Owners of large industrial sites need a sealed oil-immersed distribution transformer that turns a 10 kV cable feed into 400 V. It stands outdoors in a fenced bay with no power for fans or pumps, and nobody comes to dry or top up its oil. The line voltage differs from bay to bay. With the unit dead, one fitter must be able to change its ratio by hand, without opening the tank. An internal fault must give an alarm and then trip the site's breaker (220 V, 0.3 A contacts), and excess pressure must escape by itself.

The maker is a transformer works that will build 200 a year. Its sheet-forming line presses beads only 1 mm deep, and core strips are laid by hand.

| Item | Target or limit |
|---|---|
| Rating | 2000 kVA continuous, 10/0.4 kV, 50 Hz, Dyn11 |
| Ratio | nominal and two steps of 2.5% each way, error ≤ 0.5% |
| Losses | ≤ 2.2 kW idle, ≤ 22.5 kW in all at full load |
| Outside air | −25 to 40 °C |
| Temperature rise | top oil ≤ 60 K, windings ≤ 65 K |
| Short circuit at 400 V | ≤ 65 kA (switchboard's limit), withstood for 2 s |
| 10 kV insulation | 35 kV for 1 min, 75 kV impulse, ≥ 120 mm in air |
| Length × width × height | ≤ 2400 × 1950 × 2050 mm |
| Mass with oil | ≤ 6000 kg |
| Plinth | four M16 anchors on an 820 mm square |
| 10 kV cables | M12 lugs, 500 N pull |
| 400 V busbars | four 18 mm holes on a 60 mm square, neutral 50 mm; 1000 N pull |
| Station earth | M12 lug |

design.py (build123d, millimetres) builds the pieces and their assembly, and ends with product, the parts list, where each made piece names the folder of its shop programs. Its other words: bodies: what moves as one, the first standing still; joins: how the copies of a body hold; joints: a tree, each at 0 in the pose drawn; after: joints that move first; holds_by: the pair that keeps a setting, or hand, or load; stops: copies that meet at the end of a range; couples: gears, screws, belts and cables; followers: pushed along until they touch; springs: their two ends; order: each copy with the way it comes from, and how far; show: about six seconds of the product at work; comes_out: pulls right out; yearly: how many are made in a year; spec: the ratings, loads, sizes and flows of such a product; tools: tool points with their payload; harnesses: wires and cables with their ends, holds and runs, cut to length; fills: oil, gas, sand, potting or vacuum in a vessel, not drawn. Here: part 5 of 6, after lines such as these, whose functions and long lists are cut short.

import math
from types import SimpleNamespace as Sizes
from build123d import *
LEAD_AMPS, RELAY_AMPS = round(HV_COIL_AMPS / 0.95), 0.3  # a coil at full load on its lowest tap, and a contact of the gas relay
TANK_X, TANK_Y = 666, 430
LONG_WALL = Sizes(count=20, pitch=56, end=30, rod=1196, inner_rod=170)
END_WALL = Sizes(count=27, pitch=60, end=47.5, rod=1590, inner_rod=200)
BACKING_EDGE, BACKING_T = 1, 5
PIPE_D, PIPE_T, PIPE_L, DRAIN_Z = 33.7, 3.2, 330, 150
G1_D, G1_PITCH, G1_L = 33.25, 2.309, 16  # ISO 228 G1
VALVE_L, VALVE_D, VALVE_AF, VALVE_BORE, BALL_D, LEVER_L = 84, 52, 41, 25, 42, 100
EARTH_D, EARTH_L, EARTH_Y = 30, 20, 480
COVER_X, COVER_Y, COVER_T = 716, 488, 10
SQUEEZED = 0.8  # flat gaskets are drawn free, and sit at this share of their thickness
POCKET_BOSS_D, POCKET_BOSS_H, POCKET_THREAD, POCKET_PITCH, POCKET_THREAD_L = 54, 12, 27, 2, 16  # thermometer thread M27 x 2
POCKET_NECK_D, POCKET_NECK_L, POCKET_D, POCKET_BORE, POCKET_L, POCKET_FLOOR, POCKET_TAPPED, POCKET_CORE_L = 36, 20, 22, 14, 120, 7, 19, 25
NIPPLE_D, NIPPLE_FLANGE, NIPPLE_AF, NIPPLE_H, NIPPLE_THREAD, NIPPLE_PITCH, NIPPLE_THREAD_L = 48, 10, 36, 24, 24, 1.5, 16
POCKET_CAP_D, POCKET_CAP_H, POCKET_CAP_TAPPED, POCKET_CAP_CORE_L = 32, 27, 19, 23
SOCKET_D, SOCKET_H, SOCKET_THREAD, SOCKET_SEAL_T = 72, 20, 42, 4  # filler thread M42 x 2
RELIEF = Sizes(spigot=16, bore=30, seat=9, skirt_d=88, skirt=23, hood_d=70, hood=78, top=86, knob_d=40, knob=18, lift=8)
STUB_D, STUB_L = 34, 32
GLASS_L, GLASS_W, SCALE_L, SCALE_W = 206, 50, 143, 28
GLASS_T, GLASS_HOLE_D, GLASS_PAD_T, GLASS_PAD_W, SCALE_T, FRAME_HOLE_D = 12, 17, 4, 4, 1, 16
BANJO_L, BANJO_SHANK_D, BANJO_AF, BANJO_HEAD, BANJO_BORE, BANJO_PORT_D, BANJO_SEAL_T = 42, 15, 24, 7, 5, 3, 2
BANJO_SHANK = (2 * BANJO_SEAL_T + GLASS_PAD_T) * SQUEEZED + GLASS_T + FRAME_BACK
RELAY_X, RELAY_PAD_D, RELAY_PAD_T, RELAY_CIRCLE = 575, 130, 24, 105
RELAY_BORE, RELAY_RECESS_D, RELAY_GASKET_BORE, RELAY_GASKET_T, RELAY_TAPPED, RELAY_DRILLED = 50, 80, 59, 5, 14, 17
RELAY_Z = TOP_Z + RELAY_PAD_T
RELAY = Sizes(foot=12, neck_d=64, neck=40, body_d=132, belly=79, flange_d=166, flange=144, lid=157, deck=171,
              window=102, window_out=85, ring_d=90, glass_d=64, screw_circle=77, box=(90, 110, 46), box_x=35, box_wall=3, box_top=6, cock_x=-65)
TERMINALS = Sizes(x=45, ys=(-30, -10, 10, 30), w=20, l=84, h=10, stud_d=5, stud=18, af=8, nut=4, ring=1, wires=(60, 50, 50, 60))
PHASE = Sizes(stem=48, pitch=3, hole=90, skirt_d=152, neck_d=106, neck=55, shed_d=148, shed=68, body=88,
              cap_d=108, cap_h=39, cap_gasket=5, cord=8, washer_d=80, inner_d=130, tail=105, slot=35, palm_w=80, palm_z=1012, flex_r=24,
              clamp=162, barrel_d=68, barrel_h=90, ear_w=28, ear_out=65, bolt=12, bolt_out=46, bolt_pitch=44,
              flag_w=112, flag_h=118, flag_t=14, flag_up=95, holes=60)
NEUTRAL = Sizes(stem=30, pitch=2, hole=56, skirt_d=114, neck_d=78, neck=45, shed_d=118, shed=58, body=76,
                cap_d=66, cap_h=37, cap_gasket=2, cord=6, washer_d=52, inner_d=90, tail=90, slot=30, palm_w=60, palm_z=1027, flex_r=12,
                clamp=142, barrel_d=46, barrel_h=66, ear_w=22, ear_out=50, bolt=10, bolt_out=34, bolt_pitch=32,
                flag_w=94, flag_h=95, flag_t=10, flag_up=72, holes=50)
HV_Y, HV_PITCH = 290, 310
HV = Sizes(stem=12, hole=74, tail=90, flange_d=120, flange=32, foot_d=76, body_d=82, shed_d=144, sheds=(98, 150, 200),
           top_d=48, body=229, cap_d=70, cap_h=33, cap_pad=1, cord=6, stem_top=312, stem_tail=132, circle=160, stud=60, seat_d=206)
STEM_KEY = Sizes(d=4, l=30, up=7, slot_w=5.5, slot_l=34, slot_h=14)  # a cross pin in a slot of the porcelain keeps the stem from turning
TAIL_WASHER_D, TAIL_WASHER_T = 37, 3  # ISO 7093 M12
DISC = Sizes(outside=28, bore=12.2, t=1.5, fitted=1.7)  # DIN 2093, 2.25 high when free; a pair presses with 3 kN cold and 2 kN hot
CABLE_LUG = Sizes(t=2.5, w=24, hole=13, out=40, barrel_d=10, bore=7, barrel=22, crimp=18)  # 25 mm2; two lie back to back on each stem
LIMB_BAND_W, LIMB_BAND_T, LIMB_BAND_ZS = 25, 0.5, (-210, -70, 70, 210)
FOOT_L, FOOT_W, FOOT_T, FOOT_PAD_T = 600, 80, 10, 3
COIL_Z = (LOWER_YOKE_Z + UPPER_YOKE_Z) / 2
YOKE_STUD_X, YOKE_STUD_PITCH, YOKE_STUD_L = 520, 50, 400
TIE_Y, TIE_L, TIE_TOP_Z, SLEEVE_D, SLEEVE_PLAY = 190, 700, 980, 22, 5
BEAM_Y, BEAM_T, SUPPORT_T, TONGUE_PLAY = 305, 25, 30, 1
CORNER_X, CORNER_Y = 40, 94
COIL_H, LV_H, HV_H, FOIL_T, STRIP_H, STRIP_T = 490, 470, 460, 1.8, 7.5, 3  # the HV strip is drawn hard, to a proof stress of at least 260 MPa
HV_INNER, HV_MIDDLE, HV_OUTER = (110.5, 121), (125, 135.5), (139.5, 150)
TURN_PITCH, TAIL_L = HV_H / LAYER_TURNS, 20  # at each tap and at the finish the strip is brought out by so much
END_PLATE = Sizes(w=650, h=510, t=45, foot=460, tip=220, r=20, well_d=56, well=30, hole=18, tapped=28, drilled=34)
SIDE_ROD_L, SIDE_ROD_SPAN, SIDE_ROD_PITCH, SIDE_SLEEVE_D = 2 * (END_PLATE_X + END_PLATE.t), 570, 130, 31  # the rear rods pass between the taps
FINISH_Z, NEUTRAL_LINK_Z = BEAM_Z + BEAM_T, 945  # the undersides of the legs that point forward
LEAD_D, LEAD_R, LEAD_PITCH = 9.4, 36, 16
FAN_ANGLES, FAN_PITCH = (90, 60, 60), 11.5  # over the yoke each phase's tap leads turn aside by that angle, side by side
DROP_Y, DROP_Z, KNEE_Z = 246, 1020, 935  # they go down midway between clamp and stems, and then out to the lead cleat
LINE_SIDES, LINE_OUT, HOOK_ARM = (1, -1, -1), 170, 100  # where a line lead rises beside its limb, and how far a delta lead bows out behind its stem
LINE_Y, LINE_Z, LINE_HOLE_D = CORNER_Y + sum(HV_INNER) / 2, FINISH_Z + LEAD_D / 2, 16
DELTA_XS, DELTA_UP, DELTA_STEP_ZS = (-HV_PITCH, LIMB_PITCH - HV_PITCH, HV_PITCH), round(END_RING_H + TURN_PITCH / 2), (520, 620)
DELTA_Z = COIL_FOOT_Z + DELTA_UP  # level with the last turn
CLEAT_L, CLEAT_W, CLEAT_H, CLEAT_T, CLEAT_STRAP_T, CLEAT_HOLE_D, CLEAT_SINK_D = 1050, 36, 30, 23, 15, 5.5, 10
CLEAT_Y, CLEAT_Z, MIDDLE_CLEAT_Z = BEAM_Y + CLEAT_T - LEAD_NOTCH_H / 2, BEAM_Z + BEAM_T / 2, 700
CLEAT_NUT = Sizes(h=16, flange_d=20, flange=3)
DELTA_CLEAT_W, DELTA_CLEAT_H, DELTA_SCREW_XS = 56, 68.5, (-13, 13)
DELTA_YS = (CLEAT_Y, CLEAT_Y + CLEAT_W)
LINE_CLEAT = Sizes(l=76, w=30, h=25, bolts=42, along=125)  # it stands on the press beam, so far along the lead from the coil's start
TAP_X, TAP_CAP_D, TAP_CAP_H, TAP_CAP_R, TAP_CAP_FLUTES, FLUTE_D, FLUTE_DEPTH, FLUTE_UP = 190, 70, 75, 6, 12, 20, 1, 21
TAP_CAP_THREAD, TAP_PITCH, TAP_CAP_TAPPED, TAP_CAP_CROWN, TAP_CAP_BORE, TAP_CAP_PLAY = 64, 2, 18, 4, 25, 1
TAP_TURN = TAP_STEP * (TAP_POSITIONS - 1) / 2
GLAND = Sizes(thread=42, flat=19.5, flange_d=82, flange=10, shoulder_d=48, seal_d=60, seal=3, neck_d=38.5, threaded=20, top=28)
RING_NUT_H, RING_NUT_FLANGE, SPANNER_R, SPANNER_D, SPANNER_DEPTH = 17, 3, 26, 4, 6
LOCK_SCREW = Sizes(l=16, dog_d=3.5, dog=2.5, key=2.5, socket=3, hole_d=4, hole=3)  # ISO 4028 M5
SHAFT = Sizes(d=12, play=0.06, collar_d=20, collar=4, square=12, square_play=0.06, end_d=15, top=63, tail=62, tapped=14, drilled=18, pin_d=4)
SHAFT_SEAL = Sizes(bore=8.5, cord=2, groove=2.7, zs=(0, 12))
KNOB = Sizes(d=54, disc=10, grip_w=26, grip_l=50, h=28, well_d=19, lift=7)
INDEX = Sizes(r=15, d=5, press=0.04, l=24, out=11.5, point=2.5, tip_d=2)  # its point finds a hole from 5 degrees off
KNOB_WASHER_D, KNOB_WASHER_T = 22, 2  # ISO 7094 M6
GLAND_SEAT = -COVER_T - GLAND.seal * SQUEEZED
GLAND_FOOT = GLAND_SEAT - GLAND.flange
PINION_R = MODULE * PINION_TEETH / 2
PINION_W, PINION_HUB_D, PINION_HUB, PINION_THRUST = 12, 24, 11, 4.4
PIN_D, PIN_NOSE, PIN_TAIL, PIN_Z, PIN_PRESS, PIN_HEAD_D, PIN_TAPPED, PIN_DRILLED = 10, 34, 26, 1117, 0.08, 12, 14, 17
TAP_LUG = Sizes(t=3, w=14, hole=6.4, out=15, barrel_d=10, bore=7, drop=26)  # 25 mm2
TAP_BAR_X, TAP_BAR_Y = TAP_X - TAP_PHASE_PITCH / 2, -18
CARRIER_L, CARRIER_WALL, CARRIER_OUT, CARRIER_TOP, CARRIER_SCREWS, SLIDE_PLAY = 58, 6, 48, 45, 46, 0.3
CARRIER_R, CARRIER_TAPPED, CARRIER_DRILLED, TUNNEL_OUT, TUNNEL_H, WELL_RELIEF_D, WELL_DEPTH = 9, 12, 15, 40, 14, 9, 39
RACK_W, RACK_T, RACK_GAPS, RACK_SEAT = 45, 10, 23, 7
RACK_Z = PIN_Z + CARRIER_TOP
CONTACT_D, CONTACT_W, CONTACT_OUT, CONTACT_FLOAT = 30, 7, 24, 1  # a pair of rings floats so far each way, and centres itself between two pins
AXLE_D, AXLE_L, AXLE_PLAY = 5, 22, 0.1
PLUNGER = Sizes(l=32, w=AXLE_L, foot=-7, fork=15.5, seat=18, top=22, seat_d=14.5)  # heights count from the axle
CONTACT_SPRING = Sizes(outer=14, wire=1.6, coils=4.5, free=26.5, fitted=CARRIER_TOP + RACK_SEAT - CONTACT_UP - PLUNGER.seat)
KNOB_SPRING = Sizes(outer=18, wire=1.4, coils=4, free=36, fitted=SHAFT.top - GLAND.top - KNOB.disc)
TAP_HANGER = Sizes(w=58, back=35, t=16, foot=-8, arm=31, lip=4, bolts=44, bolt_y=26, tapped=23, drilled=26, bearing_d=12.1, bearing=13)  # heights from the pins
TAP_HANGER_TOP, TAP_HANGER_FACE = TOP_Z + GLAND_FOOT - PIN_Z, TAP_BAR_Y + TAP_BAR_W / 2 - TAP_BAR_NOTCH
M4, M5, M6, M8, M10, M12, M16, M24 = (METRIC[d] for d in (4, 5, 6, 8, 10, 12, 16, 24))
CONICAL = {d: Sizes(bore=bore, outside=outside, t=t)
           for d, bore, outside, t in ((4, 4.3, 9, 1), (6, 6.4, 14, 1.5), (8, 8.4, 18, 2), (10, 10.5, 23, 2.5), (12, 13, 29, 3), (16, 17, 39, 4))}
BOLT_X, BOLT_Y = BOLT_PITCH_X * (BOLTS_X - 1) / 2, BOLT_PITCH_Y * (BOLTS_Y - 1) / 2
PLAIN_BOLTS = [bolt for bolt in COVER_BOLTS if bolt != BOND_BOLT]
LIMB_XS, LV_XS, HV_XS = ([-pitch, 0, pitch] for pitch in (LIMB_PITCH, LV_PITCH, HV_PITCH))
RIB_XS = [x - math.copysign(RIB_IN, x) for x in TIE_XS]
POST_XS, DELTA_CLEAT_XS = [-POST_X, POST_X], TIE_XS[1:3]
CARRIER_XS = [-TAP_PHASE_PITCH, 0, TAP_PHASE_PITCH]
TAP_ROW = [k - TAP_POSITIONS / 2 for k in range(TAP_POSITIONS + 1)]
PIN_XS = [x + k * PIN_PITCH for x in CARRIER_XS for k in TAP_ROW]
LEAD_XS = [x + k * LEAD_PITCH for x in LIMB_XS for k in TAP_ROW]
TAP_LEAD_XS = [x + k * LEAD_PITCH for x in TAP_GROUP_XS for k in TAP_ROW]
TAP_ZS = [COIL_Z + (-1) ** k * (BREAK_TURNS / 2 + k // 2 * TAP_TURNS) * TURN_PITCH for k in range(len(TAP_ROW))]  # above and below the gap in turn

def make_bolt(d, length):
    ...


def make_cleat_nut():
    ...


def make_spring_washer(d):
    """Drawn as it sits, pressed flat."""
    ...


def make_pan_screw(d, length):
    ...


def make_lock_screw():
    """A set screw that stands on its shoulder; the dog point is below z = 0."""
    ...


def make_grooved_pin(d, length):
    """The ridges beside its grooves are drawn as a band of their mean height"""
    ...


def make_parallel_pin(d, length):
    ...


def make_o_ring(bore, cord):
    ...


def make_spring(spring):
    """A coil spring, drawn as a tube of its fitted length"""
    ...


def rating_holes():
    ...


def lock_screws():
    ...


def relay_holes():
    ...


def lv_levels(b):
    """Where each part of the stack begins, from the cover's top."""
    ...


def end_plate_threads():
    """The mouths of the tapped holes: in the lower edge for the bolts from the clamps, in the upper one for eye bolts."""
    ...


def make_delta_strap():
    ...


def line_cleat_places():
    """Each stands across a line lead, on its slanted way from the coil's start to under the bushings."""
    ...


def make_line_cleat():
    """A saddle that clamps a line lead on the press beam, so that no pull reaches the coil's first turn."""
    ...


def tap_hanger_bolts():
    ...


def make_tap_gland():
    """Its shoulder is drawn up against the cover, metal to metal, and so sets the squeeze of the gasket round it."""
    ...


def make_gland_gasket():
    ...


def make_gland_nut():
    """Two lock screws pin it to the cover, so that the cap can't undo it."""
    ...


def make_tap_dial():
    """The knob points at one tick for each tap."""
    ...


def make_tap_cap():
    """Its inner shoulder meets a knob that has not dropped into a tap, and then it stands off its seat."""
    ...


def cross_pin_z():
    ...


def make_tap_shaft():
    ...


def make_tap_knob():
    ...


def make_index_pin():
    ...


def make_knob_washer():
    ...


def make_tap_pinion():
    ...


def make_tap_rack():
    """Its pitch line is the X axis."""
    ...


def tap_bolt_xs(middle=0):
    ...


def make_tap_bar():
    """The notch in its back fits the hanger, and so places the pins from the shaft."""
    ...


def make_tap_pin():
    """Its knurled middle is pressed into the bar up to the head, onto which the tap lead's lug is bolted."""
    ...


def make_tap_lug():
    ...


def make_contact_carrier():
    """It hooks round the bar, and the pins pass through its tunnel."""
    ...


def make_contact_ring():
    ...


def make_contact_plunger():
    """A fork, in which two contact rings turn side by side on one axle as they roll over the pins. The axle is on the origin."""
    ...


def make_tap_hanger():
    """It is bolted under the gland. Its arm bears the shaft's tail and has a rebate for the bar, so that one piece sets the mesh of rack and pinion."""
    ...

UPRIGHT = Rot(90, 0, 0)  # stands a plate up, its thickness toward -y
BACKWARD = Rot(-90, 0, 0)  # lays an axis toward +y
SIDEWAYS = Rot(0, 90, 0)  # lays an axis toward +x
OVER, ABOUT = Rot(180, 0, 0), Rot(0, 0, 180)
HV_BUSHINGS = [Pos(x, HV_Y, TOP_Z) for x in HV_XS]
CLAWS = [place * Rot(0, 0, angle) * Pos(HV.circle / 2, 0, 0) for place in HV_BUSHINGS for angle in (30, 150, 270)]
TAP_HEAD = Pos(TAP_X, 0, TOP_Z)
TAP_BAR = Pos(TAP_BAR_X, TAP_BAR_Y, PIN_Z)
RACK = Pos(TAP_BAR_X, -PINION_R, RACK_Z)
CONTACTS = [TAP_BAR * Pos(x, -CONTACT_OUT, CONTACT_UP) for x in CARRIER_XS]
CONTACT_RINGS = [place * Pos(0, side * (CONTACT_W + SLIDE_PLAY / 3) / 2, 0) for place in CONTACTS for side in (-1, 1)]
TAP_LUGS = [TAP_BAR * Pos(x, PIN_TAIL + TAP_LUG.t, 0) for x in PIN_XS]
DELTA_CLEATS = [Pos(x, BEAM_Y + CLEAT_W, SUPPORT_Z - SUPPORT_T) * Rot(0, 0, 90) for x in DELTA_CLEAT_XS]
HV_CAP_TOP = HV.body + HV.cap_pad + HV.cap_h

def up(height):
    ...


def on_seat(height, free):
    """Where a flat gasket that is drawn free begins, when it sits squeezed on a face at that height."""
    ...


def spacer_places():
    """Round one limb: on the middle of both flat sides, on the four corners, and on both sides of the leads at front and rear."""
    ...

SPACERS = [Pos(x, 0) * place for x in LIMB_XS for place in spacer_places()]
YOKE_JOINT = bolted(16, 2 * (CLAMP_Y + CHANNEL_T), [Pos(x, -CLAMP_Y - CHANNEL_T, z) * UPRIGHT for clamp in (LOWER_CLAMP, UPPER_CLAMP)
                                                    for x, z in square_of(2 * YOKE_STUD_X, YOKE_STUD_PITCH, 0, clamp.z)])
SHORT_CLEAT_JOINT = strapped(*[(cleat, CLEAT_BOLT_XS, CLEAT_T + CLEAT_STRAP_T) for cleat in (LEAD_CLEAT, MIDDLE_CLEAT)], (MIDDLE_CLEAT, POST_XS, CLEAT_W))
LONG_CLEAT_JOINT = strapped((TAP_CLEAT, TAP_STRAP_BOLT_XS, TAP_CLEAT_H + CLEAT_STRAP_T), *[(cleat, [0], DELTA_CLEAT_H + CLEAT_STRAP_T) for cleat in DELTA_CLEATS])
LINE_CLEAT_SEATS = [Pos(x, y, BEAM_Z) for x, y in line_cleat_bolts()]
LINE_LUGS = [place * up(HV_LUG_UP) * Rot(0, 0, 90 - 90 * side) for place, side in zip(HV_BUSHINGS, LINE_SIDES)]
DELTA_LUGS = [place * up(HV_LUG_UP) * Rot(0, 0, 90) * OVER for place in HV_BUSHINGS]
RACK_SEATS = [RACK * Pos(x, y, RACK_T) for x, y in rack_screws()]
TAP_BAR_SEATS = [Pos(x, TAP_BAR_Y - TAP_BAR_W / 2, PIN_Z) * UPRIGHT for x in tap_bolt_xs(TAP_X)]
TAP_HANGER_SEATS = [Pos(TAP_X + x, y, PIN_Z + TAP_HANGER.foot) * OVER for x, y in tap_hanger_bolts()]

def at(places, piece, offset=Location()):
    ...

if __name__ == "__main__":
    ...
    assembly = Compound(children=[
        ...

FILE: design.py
        *at(DELTA_CLEATS, make_delta_strap(), up(DELTA_CLEAT_H)),  # Delta strap
        *at(line_cleat_places(), make_line_cleat(), up(FINISH_Z)),  # Line cleat
        *at(SHORT_CLEAT_JOINT.bolts, make_bolt(8, 50)),  # Short cleat bolt
        *at(LONG_CLEAT_JOINT.bolts, make_bolt(8, 100)),  # Long cleat bolt
        *at(LINE_CLEAT_SEATS, make_bolt(8, 70), OVER),  # Line cleat bolt
        *at(SHORT_CLEAT_JOINT.nuts + LONG_CLEAT_JOINT.nuts + [seat * up(BEAM_T + LINE_CLEAT.h) for seat in LINE_CLEAT_SEATS], make_cleat_nut()),  # Cleat nut
        # Tap changer
        TAP_HEAD * make_tap_gland(),  # Tap gland-1
        TAP_HEAD * on_seat(-COVER_T - GLAND.seal * SQUEEZED, GLAND.seal) * make_gland_gasket(),  # Gland gasket-1
        TAP_HEAD * make_gland_nut(),  # Gland nut-1
        *at([TAP_HEAD * Pos(*hole) for hole in lock_screws()], make_lock_screw()),  # Gland lock screw
        TAP_HEAD * up(RING_NUT_H) * make_tap_dial(),  # Tap dial-1
        TAP_HEAD * up(RING_NUT_FLANGE) * make_tap_cap(),  # Tap cap-1
        TAP_HEAD * make_tap_shaft(),  # Tap shaft-1
        *at([TAP_HEAD * up(z) for z in SHAFT_SEAL.zs], make_o_ring(SHAFT_SEAL.bore, SHAFT_SEAL.cord)),  # Shaft seal
        TAP_HEAD * up(GLAND.top) * make_tap_knob(),  # Tap knob-1
        TAP_HEAD * Pos(0, -INDEX.r, GLAND.top - INDEX.out) * make_index_pin(),  # Index pin-1
        TAP_HEAD * up(GLAND.top + KNOB.disc) * make_spring(KNOB_SPRING),  # Knob spring-1
        TAP_HEAD * up(SHAFT.top) * make_knob_washer(),  # Knob washer-1
        TAP_HEAD * up(SHAFT.top + KNOB_WASHER_T) * make_spring_washer(6),  # Knob lock washer-1
        TAP_HEAD * up(SHAFT.top + KNOB_WASHER_T + CONICAL[6].t) * make_bolt(6, 12),  # Knob bolt-1
        Pos(TAP_X, 0, RACK_Z + (RACK_T - PINION_W) / 2) * make_tap_pinion(),  # Tap pinion-1
        Pos(TAP_X - PINION_HUB_D / 2, 0, cross_pin_z()) * SIDEWAYS * make_grooved_pin(SHAFT.pin_d, PINION_HUB_D),  # Cross pin-1
        RACK * make_tap_rack(),  # Tap rack-1
        *at(RACK_SEATS, make_spring_washer(4)),  # Rack washer
        *at(RACK_SEATS, make_pan_screw(4, 20), up(CONICAL[4].t)),  # Rack screw
        TAP_BAR * make_tap_bar(),  # Tap bar-1
        *at([TAP_BAR * Pos(x, 0, 0) for x in PIN_XS], make_tap_pin(), BACKWARD),  # Tap pin
        *at(TAP_LUGS, make_tap_lug(), UPRIGHT),  # Tap lug
        *at(TAP_LUGS, make_spring_washer(6), BACKWARD),  # Tap lug washer
        *at(TAP_LUGS, make_bolt(6, 16), BACKWARD * up(CONICAL[6].t)),  # Tap lug bolt
        *at([TAP_BAR * Pos(x, 0, 0) for x in CARRIER_XS], make_contact_carrier()),  # Contact carrier
        *at(CONTACT_RINGS, make_contact_ring(), UPRIGHT),  # Contact ring
        *at(CONTACTS, make_contact_plunger()),  # Contact plunger
        *at(CONTACTS, make_parallel_pin(AXLE_D, AXLE_L), UPRIGHT * up(-AXLE_L / 2)),  # Contact axle
        *at(CONTACTS, make_spring(CONTACT_SPRING), up(PLUNGER.seat)),  # Contact spring

        Pos(TAP_X, 0, PIN_Z) * make_tap_hanger(),  # Tap hanger-1
        *at(TAP_BAR_SEATS, make_bolt(6, 40), up(CONICAL[6].t)),  # Tap bar bolt
        *at(TAP_BAR_SEATS, make_spring_washer(6)),  # Tap bar washer
        *at(TAP_HANGER_SEATS, make_bolt(6, 80), up(CONICAL[6].t)),  # Tap hanger bolt
        *at(TAP_HANGER_SEATS, make_spring_washer(6)),  # Tap hanger washer
    ])


# The product

X, Y, Z = [1, 0, 0], [0, 1, 0], [0, 0, 1]
RIGHT, LEFT, REAR, FRONT, ABOVE, BELOW = X, [-1, 0, 0], Y, [0, -1, 0], Z, [0, 0, -1]
STEEL, STAINLESS, BRASS, COPPER = "mild steel S235", "stainless steel 304", "brass C360", "copper ETP"
GREY, WHITE, DARK, PRIMER = "#ccd0d6 paint", "#e2e2e2 paint", "#3b3533 paint", "#8c2a24 paint"
BROWN, TINNED, PAPER = "#4a2226 glaze", "tin", "#c39a5e plastic"
TAP_TRAVEL = PINION_R * math.radians(TAP_TURN)
CAP_OFF = 45 * 360
SHELLS = ("Inner", "Middle", "Outer")
HV_PHASES = "CBA"  # from left to right
RELAY_UNIT = "gas relay DN50 with alarm and trip contacts 220 V 0.3 A"


def made(material, finish, *names, **more):
    return {name: {"folder": name.lower().replace(" ", "_"), "material": material, "finish": finish, **more} for name in names}


def bought(what, *names, **more):
    return {name: {"bought": what, **more} for name in names}


def spring_washers(d, grams, *names):
    return bought(f"conical spring washer DIN 6796 M{d}", *names, material="steel", finish="blackened steel", grams=grams)


def insulating(what, name, grams, its_thread):
    return bought(f"glass-epoxy {what}", name, material="G10 laminate", finish="#c9cf9a plastic", grams=grams, threads=[its_thread])


def thread(male, d, pitch, start, end, x=0, y=0):
    return {"male": male, "d": d, "pitch": pitch, "from": [x, y, start], "to": [x, y, end]}


def copies(name, first, last=None):
    """Copies 1 to first, or first to last."""
    return [f"{name}-{k}" for k in (range(first, last + 1) if last else range(1, first + 1))]


def set_of(name, k, size, before=0):
    """The k-th set of that many copies, after those that come before the first set."""
    return copies(name, before + (k - 1) * size + 1, before + k * size)


def joined(how, host, *guests):
    return [[host, guest, how] for guest in guests]


def put(names, way=None, travel=None, then=None):
    """A step of the order; then is a second move on the way out, where the first ends in a closed place."""
    step = {"put": [names] if isinstance(names, str) else names}
    if then:
        return {**step, "path": [[travel * v for v in way], then]}
    return {**step, "from": way, "travel": travel} if way else step


def wound(names):
    return {"put": names, "in_place": "wound"}


def laced(names):
    """Core strips go into their laps two at a time."""
    return {"put": names, "in_place": "threaded"}


def bolt_up(name, numbers, total, way, length, tail=28, then=None):
    """Steps for those bolts of a joint. They come from that way, and their nuts go on over the tail."""
    back = [-v for v in way]
    return [put([f"{name} washer-{k}" for k in numbers], way, length), put([f"{name} bolt-{k}" for k in numbers], way, length + 2),
            put([f"{name} washer-{total + k}" for k in numbers], back, tail + 2, then), put([f"{name} nut-{k}" for k in numbers], back, tail, then)]


def bolt_behind(name, total, way, length, tail, *rows):
    """The same where the nuts have to go round the work. Those of each row (numbers, aside) come in from the front, so far beside their bolts."""
    steps = [step for numbers, aside in rows for step in bolt_up(name, numbers, total, way, length, tail, [aside, 0, 0])]
    return [{**step, "path": [*step["path"], [0, -TANK_Y, 0]]} if "path" in step else step for step in steps]


def cover_bolt_steps():
    rows = {}
    for k, (x, y) in enumerate(PLAIN_BOLTS, 1):
        rows.setdefault((0, y, 0) if abs(y) == BOLT_Y else (x, 0, 0), []).append(k)
    return [step for out, row in rows.items() for step in bolt_up("Cover", row, len(PLAIN_BOLTS), ABOVE, 50, 20, out)]


def claw_steps(k):
    """Claw k of each bushing comes in under the lowest shed."""
    out = list(CLAWS[k - 1].position - HV_BUSHINGS[0].position)
    return [put([f"Claw {letter}-{k}" for letter in "ABC"], ABOVE, 34, out),
            *[put([f"{name}-{k + n}" for n in (0, 3, 6)], ABOVE, 20, out) for name in ("Claw washer", "Claw nut")]]


def lv_pieces(name, b):
    return {
        **made(STAINLESS, GREY, f"{name} seat"),
        **made("rubber NBR", "#6f6a70 rubber", f"{name} gasket", f"{name} cap gasket"),
        **made("porcelain", BROWN, f"{name} porcelain", f"{name} cap", f"{name} inner ring"),
        **made("pressboard", PAPER, f"{name} inner pad"),
        **made(COPPER, TINNED, f"{name} stem", threads=[thread(True, b.stem, b.pitch, lv_levels(b).top, lv_levels(b).washer - 3 * b.pitch),
                                                        thread(True, b.stem, b.pitch, -b.tail, lv_levels(b).inner + 3 * b.pitch)]),
        **made(COPPER, TINNED, f"{name} palm"),
        **made("brass C260", TINNED, f"{name} stem washer"),
        **made("brass CC754S", TINNED, f"{name} flag", threads=[thread(False, b.stem, b.pitch, 0, b.barrel_h)]),
        **bought(f"ISO4035 M{b.stem}x{b.pitch}", f"{name} stem nut", f"{name} collar nut", material="brass", finish=TINNED),
        **bought(f"ORING {b.stem}x{b.cord}", f"{name} stem seal"),
    }


def lv_steps(name, count):
    """Stem, collar nut and palm are brazed bare and tinned as one. They go up through the cover, and a nut draws the porcelains together."""
    def each(piece, second=False):
        return copies(f"{name} {piece}", 1 + count * second, count + count * second)

    stems = [{"group": f"{name} stem {k}", "steps": [
        put(f"{name} stem-{k}"), put(f"{name} collar nut-{k}", BELOW, 70), put(f"{name} palm-{k}", BELOW, 50),
        *[put(f"{name} {piece}-{k}", ABOVE, 340) for piece in ("stem washer", "inner ring", "inner pad")]]} for k in range(1, count + 1)]
    return Sizes(groups=stems, steps=[
        put(each("gasket"), ABOVE, 20), put(each("porcelain"), ABOVE, 40), *[put("@" + stem["group"], BELOW, 290) for stem in stems],
        *[put(each(piece), ABOVE, 180) for piece in ("cap gasket", "stem seal", "cap")],
        put(each("stem washer", True), ABOVE, 130), put(each("stem nut"), ABOVE, 130), put(each("flag"), ABOVE, 100),
        *bolt_up(f"{name} pinch", range(1, 2 * count + 1), 2 * count, LEFT, 50)])


def coil_copies(k):
    """The k-th coil: its windings, the two mats of each and of the gap between them, and the paper at their ends."""
    mats = {where: [f"{side} {where} mat-{k}" for side in ("Inner", "Outer")] for where in ("LV", "gap", "HV")}
    strips, rings = ([copy for shell in SHELLS for copy in set_of(f"{shell} {name}", k, 2)] for name in ("edge strip", "end ring"))
    return Sizes(tube=f"Core tube-{k}", lv=f"LV winding-{k}", barrier=f"Main barrier-{k}", hv=f"HV winding-{k}", mats=mats, strips=strips, rings=rings)


def coil_joins(k):
    """The bars are TIG-welded to the foil."""
    c = coil_copies(k)
    return [*joined("glue", c.tube, c.lv, *set_of("Core packing", k, 2), *set_of("End packing", k, 2)),
            *joined("weld", c.lv, f"Start bar-{k}", f"Finish bar-{k}"), *joined("glue", c.lv, *c.mats["LV"], *c.strips, c.mats["gap"][0]),
            *joined("glue", c.barrier, *c.mats["gap"]),
            *joined("glue", c.hv, c.mats["gap"][1], *c.mats["HV"], *c.rings),
            *joined("glue", f"Middle end ring-{2 * k}", *set_of("Spacer block", k, len(spacer_places()), len(SPACERS)))]


def coil_steps(k):
    """The coil is wound from the inside out on its tube. Mats, edge strips and end rings run in with the turns,
    and both bars are welded on while the foil's end lies free."""
    c = coil_copies(k)
    return {"group": f"coil {k}", "steps": [
        put(c.tube), put(f"Start bar-{k}", FRONT, 20), *map(wound, ([c.lv], c.mats["LV"], c.strips)), put(f"Finish bar-{k}", FRONT, 80),
        *map(wound, (c.mats["gap"][:1], [c.barrier], c.mats["gap"][1:], [c.hv], c.mats["HV"], c.rings))]}


def hv_steps(k):
    washer, nut = (lambda n: f"HV washer-{3 * n + k}"), (lambda n: f"HV nut-{3 * n + k}")
    return {"group": f"HV bushing {k}", "steps": [
        put(f"HV stem-{k}"), put(f"Stem pin-{k}", RIGHT, 40),
        *[put(name, BELOW, 50) for name in (f"HV tail pad-{k}", f"Tail washer-{k}", f"Disc spring-{k}", f"Disc spring-{k + 3}", nut(1))],
        put(f"HV porcelain-{k}", ABOVE, 420),
        *[put(name, ABOVE, 100) for name in (f"HV stem seal-{k}", f"HV cap pad-{k}", f"HV cap-{k}", washer(0), nut(2), washer(1), washer(2), nut(3))]]}


def contact_steps(k):
    return {"group": f"contact {k}", "steps": [
        put(f"Contact plunger-{k}"), *[put(name, BELOW, 30) for name in set_of("Contact ring", k, 2)], put(f"Contact axle-{k}", FRONT, 25)]}


def clamp_steps(k, out):
    """The lower and upper clamp of one side are welded up and painted before they go on the core."""
    lower, upper = ([put(f"{level} clamp-{k}"), put(set_of(f"{level} rib", k, len(RIB_XS)), out, 70)] for level in ("Lower", "Upper"))
    return [{"group": f"lower clamp {k}", "steps": lower}, {"group": f"upper clamp {k}", "steps": [*upper, put(set_of("Hanger", 3 - k, 2), ABOVE, 20)]}]


def yoke_studs(first):
    last, total = first + 3, len(YOKE_JOINT.faces)
    return [put(copies("Yoke stud", first, last), FRONT, YOKE_STUD_L),
            *[put(copies(name, first + shift, last + shift), way, 35)
              for shift, way in ((0, FRONT), (total, REAR)) for name in ("Yoke washer", "Yoke nut", "Yoke lock nut")]]


def listed(vector):
    return [round(v, 2) + 0 for v in vector]


def dressed(corners):
    """The length of a lead that is bent round a former at each inner corner, and the points that it is led through."""
    points, length = [], sum((b - a).length for a, b in zip(corners, corners[1:]))
    for before, corner, after in zip(corners, corners[1:], corners[2:]):
        come, go = (corner - before).normalized(), (after - corner).normalized()
        turn, inward = math.radians(come.get_angle(go)), (go - come * come.dot(go)).normalized()
        tangent, count = LEAD_R * math.tan(turn / 2), math.ceil(LEAD_R * turn / LEAD_PITCH)
        centre = corner - come * tangent + inward * LEAD_R
        points += [centre + (come * math.sin(turn * k / count) - inward * math.cos(turn * k / count)) * LEAD_R for k in range(count + 1)]
        length -= 2 * tangent - LEAD_R * turn
    return [round(length), *map(listed, points)]


def end(name, on, by, at, out, **more):
    return Sizes(name=name, at=Vector(at), entry={"on": on, "by": by, "at": listed(at), "out": out, **more})


def hold(name, by, at, along, closed_by):
    return Sizes(name=name, at=Vector(at), entry={"by": by, "at": listed(at), "along": listed(along), "after": closed_by})


def hv_lead(name, net, *way):
    """One lead, laid by hand from its coil to its lug. Its way lists the two ends, and between them the cleats and the corners that it is bent at."""
    stops, first, last = [k for k, item in enumerate(way) if isinstance(item, Sizes)], way[0], way[-1]
    runs = [[way[a].name, *dressed([way[a].at, *map(Vector, way[a + 1:b]), way[b].at]), way[b].name] for a, b in zip(stops, stops[1:])]
    return {"name": name, "after": "@tap changer", "ends": {first.name: first.entry, last.name: last.entry},
            "holds": {way[k].name: way[k].entry for k in stops[1:-1]}, "runs": [{"via": run, "cover": "brown sleeve", "dressed": True} for run in runs],
            "wires": [[net, f"{first.name}.1", f"{last.name}.1", "25 mm2 flex paper brown", LEAD_AMPS]]}


def coil_tail(name, k, x, z):
    """The lead is hard-soldered to the strip's tail with copper-phosphorus rod, and the joint is taped with crepe paper."""
    return end(name, f"HV winding-{k + 1}", "solder", (x, CORNER_Y + HV_OUTER[1] + TAIL_L, z), REAR)


def stem_lug(k, number):
    """The lug is crimped on once the lead is laid."""
    c, place, lug = CABLE_LUG, (LINE_LUGS + DELTA_LUGS)[number - 1], f"Cable lug-{number}"
    return end("stem", f"HV stem-{k + 1}", "ring M12", (place * Pos(c.out, 0, (c.barrel_d + c.t) / 2)).position, listed(place.x_axis.direction),
               drawn=lug, after=lug, fitted_in_place=True)


def rising(x, z):
    """The cleats that a lead passes on its way up from that height."""
    rows = (("middle cleat", "Middle cleat-1", MIDDLE_CLEAT_Z, "Lead strap-2"), ("lead cleat", "Lead cleat-1", CLEAT_Z, "Lead strap-1"))
    return [hold(name, cleat, (x, CLEAT_Y, level), ABOVE, strap) for name, cleat, level, strap in rows if level > z]


def tap_lead(k, j):
    """From tap j of coil k up through the cleats, between clamp and bushing to the tap cleat, and over the yoke to its pin."""
    n, net, z, top = k * len(TAP_ROW) + j, f"{HV_PHASES[k]}{j + 2}", TAP_ZS[j], PIN_Z + TAP_LUG.out
    x, cleat_x, mouth = LEAD_XS[n], TAP_LEAD_XS[n], (TAP_LUGS[n] * Pos(0, TAP_LUG.drop, TAP_LUG.out)).position
    angle, aside = math.radians(FAN_ANGLES[k]), mouth.X - cleat_x
    middle = (mouth.Y + TIE_Y - CLEAT_W / 2) / 2 + TAP_ROW[j] * math.copysign(FAN_PITCH, aside) * math.tan(angle / 2)
    slant = abs(aside) / 2 / math.tan(angle)
    return hv_lead(f"Tap lead {net}", net, coil_tail("tap", k, x, z), (x, CLEAT_Y, z), *rising(x, z),
                   (x, CLEAT_Y, KNEE_Z), (cleat_x, DROP_Y, DROP_Z), (cleat_x, DROP_Y, top),
                   hold("tap cleat", "Tap cleat-1", (cleat_x, TIE_Y, top), FRONT, f"Tap strap-{k + 1}"),
                   (cleat_x, middle + slant, top), (mouth.X, middle - slant, top),
                   end("pin", f"Tap pin-{n + 1}", "ring M6", mouth, REAR, drawn=f"Tap lug-{n + 1}", after=f"Tap lug-{n + 1}"))


def line_lead(k):
    """From the start of coil k up through the end ring, along the press beam under its cleat, and in a bow to its bushing."""
    x, rise, cleat = LIMB_XS[k], LIMB_XS[k] + LINE_SIDES[k] * LINE_OUT, up(LINE_Z) * line_cleat_places()[k]
    return hv_lead(f"Line lead {HV_PHASES[k]}", HV_PHASES[k], end("start", f"HV winding-{k + 1}", "lead", (x, LINE_Y, COIL_Z + HV_H / 2), ABOVE),
                   (x, LINE_Y, LINE_Z), hold("line cleat", f"Line cleat-{k + 1}", cleat.position, cleat.y_axis.direction, f"Line cleat-{k + 1}"),
                   (rise, HV_Y, LINE_Z), (rise, HV_Y, stem_lug(k, k + 1).at.Z), stem_lug(k, k + 1))


def delta_lead(k):
    """From the finish of the phase before along the delta cleats, up through the other two, and in a bow to bushing k.
    The long one, from C to A, lies behind the short ones until it has crossed them."""
    coil, rise, y, lug = (k + 1) % 3, DELTA_XS[k], DELTA_YS[k == 2], stem_lug(k, k + 4)
    x, step_in = LIMB_XS[coil], [(rise, y, DELTA_STEP_ZS[0]), (rise, CLEAT_Y, DELTA_STEP_ZS[1])] * (y != CLEAT_Y)
    cleats = [hold(f"delta cleat {n}", f"Delta cleat-{n}", (cleat_x, y, DELTA_Z), RIGHT if rise > x else LEFT, f"Delta strap-{n}")
              for n, cleat_x in enumerate(DELTA_CLEAT_XS, 1) if min(x, rise) < cleat_x < max(x, rise)]
    return hv_lead(f"Delta lead {HV_PHASES[coil]} to {HV_PHASES[k]}", HV_PHASES[k], coil_tail("finish", coil, x, DELTA_Z), (x, y, DELTA_Z), *cleats,
                   (rise, y, DELTA_Z), *step_in, *rising(rise, DELTA_Z), (rise, CLEAT_Y, KNEE_Z), (HV_XS[k], HV_Y + HOOK_ARM, lug.at.Z), lug)


def relay_wiring():
    """The four wires come potted in the head of the reed tube, and each goes to one stud in the terminal box."""
    deck, t = RELAY_Z + RELAY.deck, TERMINALS
    studs = {f"stud {n}": {"on": "Relay terminals-1", "by": "ring M5", "at": [RELAY_X + t.x, y, deck + t.h], "out": LEFT, "row": ABOVE}
             for n, y in enumerate(t.ys, 1)}
    wires = (("ALARM 13", "yellow"), ("ALARM 14", "yellow"), ("TRIP 23", "red"), ("TRIP 24", "red"))
    return {"name": "Gas relay", "after": "Relay terminals-1",
            "ends": {"reeds": {"on": "Reed tube-1", "by": "lead", "at": [RELAY_X, 0, deck], "out": ABOVE, "row": Y, "pitch": 2}, **studs},
            "runs": [["reeds", length, stud] for length, stud in zip(t.wires, studs)],
            "wires": [[net, f"reeds.{n}", f"stud {n}.1", f"0.75 mm2 PTFE 600 V {colour}", RELAY_AMPS] for n, (net, colour) in enumerate(wires, 1)]}


def contact_point(k, height):
    return [TAP_BAR_X + CARRIER_XS[k - 1], TAP_BAR_Y - CONTACT_OUT, PIN_Z + height]


THREE = (1, 2, 3)
LIMBS = ["Outer limb-2", "Middle limb-1", "Outer limb-1"]
PHASE_STEPS, NEUTRAL_STEPS = lv_steps("Phase", 3), lv_steps("Neutral", 1)
# For each corrugated wall: its stays, and the side on which its fins are open
STAYS = [*[(f"Long wall-{k}", set_of("Fin stay", k, LONG_WALL.count), way) for k, way in ((1, REAR), (2, FRONT))],
         *[(f"End wall-{k}", set_of("Fin stay", k, END_WALL.count, 2 * LONG_WALL.count), way) for k, way in ((1, LEFT), (2, RIGHT))]]
# For each wing: the lower and upper band that it stands on, the end wall and the long wall beside it, and the ways out and in
WINGS = [("Long band-1", "Long band-2", "End wall-2", "Long wall-1", FRONT, RIGHT), ("Long band-1", "Long band-2", "End wall-1", "Long wall-1", FRONT, LEFT),
         ("Drain band-1", "Long band-3", "End wall-1", "Long wall-2", REAR, LEFT), ("Drain band-1", "Long band-3", "End wall-2", "Long wall-2", REAR, RIGHT)]

product = {
    "name": "Sealed oil-immersed distribution transformer 2000 kVA",
    "yearly": 200,
    "pieces": {
        # Tank
        **made(STEEL, GREY, "Floor", "Locator", "Long band", "Drain band", "End band", "Corner strip", "Wing post", "Wing rail", "Wing plate", "Long fin rod",
               "End fin rod", "Long rim", "End rim", "Long stop bar", "End stop bar", "Gusset", "Lifting hook", "Sign plate"),
        **made(STEEL, DARK, "Base channel"),
        **made(STEEL, GREY, "Long wall", "End wall"),
        **made(STEEL, "steel", "Fin stay"),
        **made(STEEL, GREY, "Backing plate", threads=[thread(False, 5, 0.8, BACKING_T, 0, *hole) for hole in rating_holes()]),
        **made(STAINLESS, "#94827d paint", "Rating plate"),
        **made(STAINLESS, "stainless steel", "Earth boss", threads=[thread(False, M12.d, M12.pitch, EARTH_L, 0)]),
        **made(STEEL, GREY, "Drain pipe", threads=[thread(True, G1_D, G1_PITCH, PIPE_L, PIPE_L - G1_L - 5)]),
        **bought("ball valve G1, full bore", "Drain valve", material="brass", finish="brass", grams=520,
                 threads=[thread(False, G1_D, G1_PITCH, way * VALVE_L / 2, way * (VALVE_L / 2 - G1_L - 2)) for way in (-1, 1)]),
        **bought("ball valve G1, full bore", "Drain lever", material="steel", finish="zinc steel", grams=220),
        **bought("hexagon plug G1", "Drain plug", material="brass", finish="brass", grams=200, threads=[thread(True, G1_D, G1_PITCH, 0, 2 - G1_L)]),
        # Cover and its fittings
        **made(STEEL, GREY, "Cover", "Lifting lug", "Cover tab", "HV seat", "Column", "Column top", "Gas collar"),
        **made(STAINLESS, GREY, "Cover insert"),
        **made(STEEL, GREY, "Thermometer pocket", threads=[thread(False, POCKET_THREAD, POCKET_PITCH, POCKET_BOSS_H, POCKET_BOSS_H - POCKET_TAPPED)]),
        **made(BRASS, "brass", "Pocket nipple", threads=[thread(True, POCKET_THREAD, POCKET_PITCH, 0, -POCKET_THREAD_L),
                                                         thread(True, NIPPLE_THREAD, NIPPLE_PITCH, NIPPLE_H, NIPPLE_H + NIPPLE_THREAD_L)]),
        **made("PA6 cast", "black plastic", "Pocket cap", threads=[thread(False, NIPPLE_THREAD, NIPPLE_PITCH, 0, POCKET_CAP_TAPPED)]),
        **made(STEEL, GREY, "Filler socket", threads=[thread(False, SOCKET_THREAD, 2, SOCKET_H, 0)]),
        **made(STEEL, DARK, "Gauge stub", threads=[thread(False, M12.d, M12.pitch, STUB_L, 0)]),
        **made(STEEL, GREY, "Relay pad", threads=[thread(False, M8.d, M8.pitch, RELAY_PAD_T, RELAY_PAD_T - RELAY_TAPPED, *hole) for hole in relay_holes()]),
        **made("rubber NBR", "black rubber", "Cover gasket", "Relay gasket", "HV gasket", "Gland gasket",
               "Filler seal", "Plug seal", "Screw seal", "Foot cushion"),
        **made("rubber NBR", "#cfcac6 rubber", "Gauge gasket"),
        **made(STAINLESS, "stainless steel", "Gauge scale"),
        **made("aluminium 6061-T6", WHITE, "Gauge frame"),
        **bought(f"toughened gauge glass {GLASS_L} x {GLASS_W} x {GLASS_T}, two holes", "Sight glass", material="glass", finish="clear", grams=255),
        **made("PET", "clear", "Gauge guard"),
        **made(BRASS, "brass", "Hollow screw", threads=[thread(True, M12.d, M12.pitch, -BANJO_SHANK, -BANJO_L)]),
        **bought("pressure relief valve 30 kPa M42x2", "Relief valve", material="aluminium", finish="#d8d5d0 paint", grams=650,
                 threads=[thread(True, SOCKET_THREAD, 2, 0, -RELIEF.spigot)]),
        **bought("pressure relief valve 30 kPa M42x2", "Relief poppet", material="aluminium", finish="#d8d5d0 paint", grams=90),
        **bought(RELAY_UNIT, "Gas relay", material="aluminium", finish=WHITE, grams=3900),
        **bought(RELAY_UNIT, "Relay box top", material="aluminium", finish=WHITE, grams=180),
        **bought(RELAY_UNIT, "Relay window", material="glass", finish="#20262a plastic", grams=50),
        **bought(RELAY_UNIT, "Relay screw", material="stainless steel", finish="stainless steel", grams=2),
        **bought(RELAY_UNIT, "Relay cock", material="brass", finish="nickel", grams=90),
        **bought(RELAY_UNIT, "Reed tube", material="brass", finish="brass", grams=40),
        **bought(RELAY_UNIT, "Relay float", material="PA6", finish="black plastic", grams=22),
        **bought(RELAY_UNIT, "Relay terminals", material="bakelite", finish="black plastic", grams=40),
        # Bushings
        **lv_pieces("Phase", PHASE),
        **lv_pieces("Neutral", NEUTRAL),
        **made("porcelain", BROWN, "HV porcelain", "HV cap"),
        **made("aramid paper", "#ded8b4 plastic", "HV cap pad", "HV tail pad"),
        **made(BRASS, TINNED, "HV stem",
               threads=[thread(True, HV.stem, M12.pitch, HV.stem_top, HV_CAP_TOP - 12), thread(True, HV.stem, M12.pitch, -HV.stem_tail, -HV.tail)]),
        **made("aluminium A356", "#f2b640 paint", "Claw A", folder="claw"),
        **made("aluminium A356", "#14904a paint", "Claw B", folder="claw"),
        **made("aluminium A356", "#c22f35 paint", "Claw C", folder="claw"),
        **bought(f"weld stud M10x{HV.stud}", "Claw stud", material="mild steel", finish="steel",
                 grams=40, threads=[thread(True, M10.d, M10.pitch, 0, 10 - HV.stud)]),
        **bought(f"ORING {HV.stem}x{HV.cord}", "HV stem seal"),
        **bought("ISO4032 M12", "HV nut", material="brass", finish=TINNED),
        **bought("ISO7089 M12", "HV washer", material="brass", finish=TINNED),
        **bought("tubular cable lug 25 mm2 M12", "Cable lug", material="copper", finish=TINNED, grams=20),
        **bought(f"grooved pin ISO 8740 {STEM_KEY.d}x{STEM_KEY.l}", "Stem pin", material="steel", finish="steel", grams=3),
        **bought(f"large washer ISO 7093 {M12.bore} x {TAIL_WASHER_D}", "Tail washer", material="steel", finish="steel", grams=22),
        **bought(f"disc spring DIN 2093 {DISC.outside} x {DISC.bore} x {DISC.t}", "Disc spring", material="steel", finish="blackened steel", grams=6),
        # Core, coils and bars
        **made("grain-oriented electrical steel", "#6c7078 steel", "Yoke", "Top yoke", "Outer limb", "Middle limb"),
        **made(STEEL, PRIMER, "Lower clamp", "Lower rib", "Upper rib", "Hanger", "Upper clamp"),
        **made(STEEL, PRIMER, "Core foot", threads=[thread(False, M10.d, M10.pitch, FOOT_T, 0, 0, y) for y in (-TIE_Y, TIE_Y)]),
        **made("structural steel S355", PRIMER, "End plate",
               threads=[{"male": False, "d": M12.d, "pitch": M12.pitch, "from": list(mouth.origin), "to": list(mouth.offset(-END_PLATE.tapped).origin)}
                        for mouth in end_plate_threads()]),
        **made(STEEL, "steel", "Hanger shim"),
        **made("pressboard", PAPER, "Foot pad", "Clamp pad", "Core packing", "End packing"),
        **made("laminated pressboard", PAPER, "Coil support", "Press beam", "Phase barrier", "End block", "Spacer block"),
        **made("insulation winding", PAPER, "Core tube", "Main barrier", "Tie sleeve", "Side sleeve", "Inner LV mat", "Outer LV mat", "Inner gap mat",
               "Outer gap mat", "Inner HV mat", "Outer HV mat", *[f"{shell} {name}" for name in ("edge strip", "end ring") for shell in SHELLS]),
        **made("insulation winding", "#ded8b4 plastic", "Limb band", "Lower yoke band", "Upper yoke band"),
        **made("densified wood", "beech", "Yoke bridge", "Lead cleat", "Tap cleat", "Delta cleat", "Bar brace", "Star cleat", "Riser cleat", "Riser strap",
               "Middle cleat", "Line cleat", "Cleat post", "Lead strap", "Tap strap", "Delta strap"),
        **made("copper winding", "copper", "LV winding", "HV winding"),
        **made(COPPER, "copper", "Start bar", "Finish bar", "Star bar", "Neutral link"),
        **made(COPPER, TINNED, "Outer link", "Earth strap", "Bond strap"),
        **made("laminated busbar copper", TINNED, "Outer flexible", "Middle flexible", "Neutral flexible"),
        # Tap changer
        **made(BRASS, "brass", "Tap gland", threads=[thread(True, GLAND.thread, TAP_PITCH, GLAND.threaded, -4),
                                                     *[thread(False, M6.d, M6.pitch, GLAND_FOOT, GLAND_SEAT, *hole) for hole in tap_hanger_bolts()]]),
        **made(BRASS, "brass", "Gland nut",
               threads=[thread(False, GLAND.thread, TAP_PITCH, 0, RING_NUT_H), thread(True, TAP_CAP_THREAD, TAP_PITCH, RING_NUT_H, RING_NUT_FLANGE),
                        *[thread(False, M5.d, M5.pitch, RING_NUT_H, 0, *hole) for hole in lock_screws()]]),
        **bought(f"dog-point set screw ISO 4028 M5x{LOCK_SCREW.l}", "Gland lock screw", material="stainless steel", finish="stainless steel", grams=2,
                 threads=[thread(True, M5.d, M5.pitch, LOCK_SCREW.l - LOCK_SCREW.dog, 0)]),
        **made(STAINLESS, "stainless steel", "Tap cap", threads=[thread(False, TAP_CAP_THREAD, TAP_PITCH, 0, TAP_CAP_TAPPED)]),
        **made(STAINLESS, "stainless steel", "Tap shaft", threads=[thread(False, M6.d, M6.pitch, SHAFT.top, SHAFT.top - SHAFT.tapped)]),
        **made("aluminium 6061-T6", "aluminium", "Tap knob"),
        **made(BRASS, "brass", "Tap pinion"),
        **made(COPPER, "silver", "Contact ring"),
        **made(COPPER, "silver", "Tap pin", threads=[thread(False, M6.d, M6.pitch, PIN_TAIL, PIN_TAIL - PIN_TAPPED)]),
        **made("phenolic laminate", "#8a5a2b plastic", "Tap rack", "Tap bar", "Contact plunger"),
        **made("phenolic laminate", "#8a5a2b plastic", "Tap hanger",
               threads=[{"male": False, "d": M6.d, "pitch": M6.pitch, "from": [x, TAP_HANGER_FACE, 0], "to": [x, TAP_HANGER_FACE + TAP_HANGER.tapped, 0]}
                        for x in tap_bolt_xs()]),
        **made("phenolic laminate", "#8a5a2b plastic", "Contact carrier",
               threads=[thread(False, M4.d, M4.pitch, CARRIER_TOP, CARRIER_TOP - CARRIER_TAPPED, side * CARRIER_SCREWS / 2, -CONTACT_OUT)
                        for side in (-1, 1)]),
        **made("spring steel", "steel", "Contact spring"),
        **made(STAINLESS, "stainless steel", "Knob spring", "Tap dial", "Index pin"),
        **bought(f"ORING {SHAFT_SEAL.bore}x{SHAFT_SEAL.cord}", "Shaft seal"),
        **bought(f"ISO2338 {AXLE_D}x{AXLE_L}", "Contact axle"),
        **bought("angled cable lug 25 mm2 M6", "Tap lug", material="copper", finish=TINNED, grams=20),
        **bought(f"grooved pin ISO 8740 {SHAFT.pin_d}x{PINION_HUB_D}", "Cross pin", material="steel", finish="steel", grams=3),
        **bought("large washer ISO 7094 6.6 x 22", "Knob washer", material="steel", finish="zinc steel", grams=5),
        # Fasteners
        **bought("ISO4017 M6x12", "Knob bolt"),
        **bought("ISO4017 M6x16", "Tap lug bolt"),
        **bought("ISO4017 M6x40", "Tap bar bolt"),
        **bought("ISO4017 M6x80", "Tap hanger bolt"),
        **bought("ISO4017 M8x25", "Strap bolt", "Relay bolt"),
        **bought("ISO4017 M10x20", "Foot bolt"),

        **bought("ISO4017 M10x40", "Neutral pinch bolt"),
        **bought("ISO4017 M12x20", "Earth bolt"),
        **bought("ISO4017 M12x45", "Bar bolt", "Palm bolt"),
        **bought("ISO4017 M12x50", "Cover bolt", "Bond bolt", "Phase pinch bolt"),
        **bought("ISO4017 M12x60", "End plate bolt"),
        **bought("ISO4017 M12x70", "Star cleat bolt"),
        **bought("ISO4017 M12x80", "Bridge bolt", "Link bolt"),
        **bought("ISO4017 M12x90", "Brace bolt"),
        **bought("ISO4017 M12x100", "Tap cleat bolt"),
        **bought("ISO4017 M16x55", "Hanger bolt"),
        **bought(f"ROD M16x{YOKE_STUD_L}", "Yoke stud"),
        **bought(f"ROD M16x{TIE_L}", "Tie rod"),
        **bought(f"ROD M24x{SIDE_ROD_L}", "Side rod"),
        **bought("ISO4032 M8", "Strap nut"),
        **bought("ISO4032 M10", "Claw nut", "Neutral pinch nut"),
        **bought("ISO4032 M12", "Cover nut", "Bond nut", "Phase pinch nut", "Bar nut", "Palm nut", "Bridge nut", "Tap cleat nut",
                 "Brace nut", "Link nut", "Star cleat nut"),
        **bought("ISO4032 M16", "Yoke nut", "Tie nut", "Hanger nut"),
        **bought("ISO4032 M24", "Side nut"),
        **bought("ISO4035 M16", "Yoke lock nut", "Tie lock nut"),
        **bought("ISO7089 M8", "Relay washer"),
        **bought("ISO7089 M10", "Claw washer", "Neutral pinch washer"),
        **bought("ISO7089 M12", "Cover washer", "Bond washer", "Phase pinch washer", "Earth washer"),
        **bought("ISO7089 M16", "Yoke washer", "Tie washer"),
        **bought("ISO7089 M24", "Side washer"),
        **spring_washers(4, 0.4, "Rack washer"),
        **spring_washers(6, 1.4, "Tap hanger washer", "Tap bar washer", "Tap lug washer", "Knob lock washer"),
        **spring_washers(8, 3.1, "Strap washer"),
        **spring_washers(10, 6.5, "Foot washer"),
        **spring_washers(12, 12.4, "Bar washer", "Palm washer", "Lug washer", "Bridge washer", "Tap cleat washer",
                         "Brace washer", "Link washer", "Star cleat washer", "End plate washer"),
        **spring_washers(16, 30.4, "Hanger washer"),
        **bought("ISO7045 M4x20", "Rack screw"),
        **bought("ISO7045 M5x6", "Plate screw"),
        **bought("WOOD 5x40", "Riser screw"),
        **bought("WOOD 5x60", "Cleat screw"),
        **bought("TAPPING 4.8x60", "Post screw"),
        **bought("large washer ISO 7093 M5", "Post washer", material="steel", finish="blackened steel", grams=1.5),
        **bought("WOOD 5x100", "Delta screw"),
        **insulating("hexagon bolt M8x50", "Short cleat bolt", 6, thread(True, M8.d, M8.pitch, 0, -50)),
        **insulating("hexagon bolt M8x70", "Line cleat bolt", 8, thread(True, M8.d, M8.pitch, 0, -70)),
        **insulating("hexagon bolt M8x100", "Long cleat bolt", 11, thread(True, M8.d, M8.pitch, 0, -100)),
        **insulating("flange nut M8", "Cleat nut", 4, thread(False, M8.d, M8.pitch, 0, CLEAT_NUT.h)),
    },
    "bodies": {
        "frame": ["Floor-1"],
        "cap": ["Tap cap-1"],
        "shaft": ["Tap shaft-1", "Tap pinion-1", "Cross pin-1", "Knob washer-1", "Knob lock washer-1", "Knob bolt-1", "Knob spring-1",
                  *copies("Shaft seal", 2)],
        "knob": ["Tap knob-1", "Index pin-1"],
        "rack": ["Tap rack-1", *copies("Contact carrier", 3), *copies("Rack washer", 6), *copies("Rack screw", 6), *copies("Contact spring", 3)],
        **{f"contact {k}": [f"Contact plunger-{k}", f"Contact axle-{k}"] for k in THREE},
        **{f"ring {k}": [f"Contact ring-{k}"] for k in range(1, len(CONTACT_RINGS) + 1)},
        "poppet": ["Relief poppet-1"],
        "float": ["Relay float-1"],
        "lever": ["Drain lever-1"],
    },
    "joins": [
        # The tank and the cover's fittings are MAG-welded, oil-tight. To keep the rim flat, it is welded from above and below in turn,
        # and its stop bars are only stitched.
        *joined("weld", "Floor-1", *copies("Base channel", 2), *copies("Locator", 4), "Long band-1", "Drain band-1", *copies("End band", 2)),
        *[join for band in ("Long band-1", "Drain band-1") for join in joined("weld", band, *copies("End band", 2))],
        *[join for band in copies("Long band", 2, 3) for join in joined("weld", band, *copies("End band", 3, 4))],
        *[join for k, (lower, upper, end, long, _, _) in enumerate(WINGS, 1) for join in (
            *joined("weld", f"Corner strip-{k}", lower, upper, long, f"Wing plate-{k}"),
            *joined("weld", f"Wing post-{k}", f"Wing rail-{k}", f"Wing rail-{k + 4}", f"Wing plate-{k}", end),
            *joined("weld", f"Wing rail-{k}", lower, f"Wing plate-{k}", end), *joined("weld", f"Wing rail-{k + 4}", upper, f"Wing plate-{k}", end))],
        *[join for k, lower in ((1, "Long band-1"), (2, "Drain band-1")) for join in (
            *joined("weld", f"Long wall-{k}", lower, f"Long band-{k + 1}", *copies("Long fin rod", 4 * k - 3, 4 * k)),
            *joined("weld", f"End wall-{k}", f"End band-{k}", f"End band-{k + 2}", *copies("End fin rod", 4 * k - 3, 4 * k)),
            *joined("weld", f"Long band-{k + 1}", f"Long rim-{k}", *copies("Gusset", 2 * k - 1, 2 * k), *copies("Lifting hook", 2 * k - 1, 2 * k)),
            *joined("weld", f"End band-{k + 2}", f"End rim-{k}", *copies("Gusset", 2 * k + 3, 2 * k + 4)),
            *joined("weld", f"Long rim-{k}", f"Long stop bar-{k}", *copies("End rim", 2),
                    *copies("Gusset", 2 * k - 1, 2 * k), *copies("Lifting hook", 2 * k - 1, 2 * k)),
            *joined("weld", f"End rim-{k}", f"End stop bar-{k}", *copies("Gusset", 2 * k + 3, 2 * k + 4)))],
        *[join for k in (1, 2) for tip_rod in set_of("Long fin rod", k, 4)[::2] for join in joined("weld", tip_rod, *set_of("Wing plate", k, 2))],
        *joined("weld", "Long wall-1", "Sign plate-1", "Backing plate-1"),
        ["Drain pipe-1", "Drain band-1", "weld"], *[[f"Earth boss-{k}", f"Base channel-{k}", "weld"] for k in (1, 2)],
        *joined("weld", "Cover-1", "Cover insert-1", "Column-1", "Relay pad-1", *copies("Lifting lug", 4), *copies("Cover tab", 4),
                *copies("Thermometer pocket", 2), *copies("HV seat", 3), "Gas collar-1"),
        *[join for k in THREE for join in joined("weld", f"HV seat-{k}", *copies("Claw stud", 3 * k - 2, 3 * k))],
        *joined("weld", "Cover insert-1", *copies("Phase seat", 3), "Neutral seat-1"),
        *joined("weld", "Column-1", "Column top-1", *copies("Gauge stub", 2)),
        ["Filler socket-1", "Column top-1", "weld"],
        *joined("weld", "Upper clamp-2", *copies("Hanger", 2)), *joined("weld", "Upper clamp-1", *copies("Hanger", 3, 4)),
        *[join for level in ("Lower", "Upper") for k in (1, 2) for join in joined("weld", f"{level} clamp-{k}", *set_of(f"{level} rib", k, len(RIB_XS)))],
        *[join for wall, stays, _ in STAYS for join in joined("weld", wall, *stays)],
        # The guard is taped on, and peels off to reach the upper screw; the dial lies on its nut, keyed by the gland's flat
        ["Gauge guard-1", "Column-1", "glue"], ["Gauge scale-1", "Gauge frame-1", "glue"], ["Tap dial-1", "Gland nut-1", "rests"],
        # Copper is brazed by torch; each flag is screwed on its stem and pinched
        *[join for k in THREE for join in joined("solder", f"Phase stem-{k}", f"Phase palm-{k}", f"Phase collar nut-{k}")],
        *joined("solder", "Neutral stem-1", "Neutral palm-1", "Neutral collar nut-1"),
        *joined("solder", "Star bar-1", *copies("Start bar", 3), "Neutral link-1"),
        *[[f"Phase flag-{k}", f"Phase stem-{k}", "clamp"] for k in THREE], ["Neutral flag-1", "Neutral stem-1", "clamp"],
        *[join for k in THREE for join in coil_joins(k)],
        # The bands' resin bonds them to what they are wound on; pads, cushions, blocks and phase barriers are glued in place
        *[join for k, limb in enumerate(LIMBS, 1) for join in joined("glue", limb, *set_of("Limb band", k, len(LIMB_BAND_ZS)))],
        *[[f"Foot pad-{k}", f"Core foot-{k}", "glue"] for k in THREE],
        *[[pad, clamp, "glue"] for pad, clamp in zip(copies("Clamp pad", 4), copies("Lower clamp", 2) + copies("Upper clamp", 2))],
        *joined("glue", "Yoke-1", *copies("Lower yoke band", 2)), *joined("glue", "Top yoke-1", *copies("Upper yoke band", 2)),
        *joined("glue", "Core foot-1", "Foot cushion-1", "Foot cushion-3"), *joined("glue", "Core foot-3", "Foot cushion-2", "Foot cushion-4"),
        *[[f"End block-{k}", f"End plate-{k}", "glue"] for k in (1, 2)],
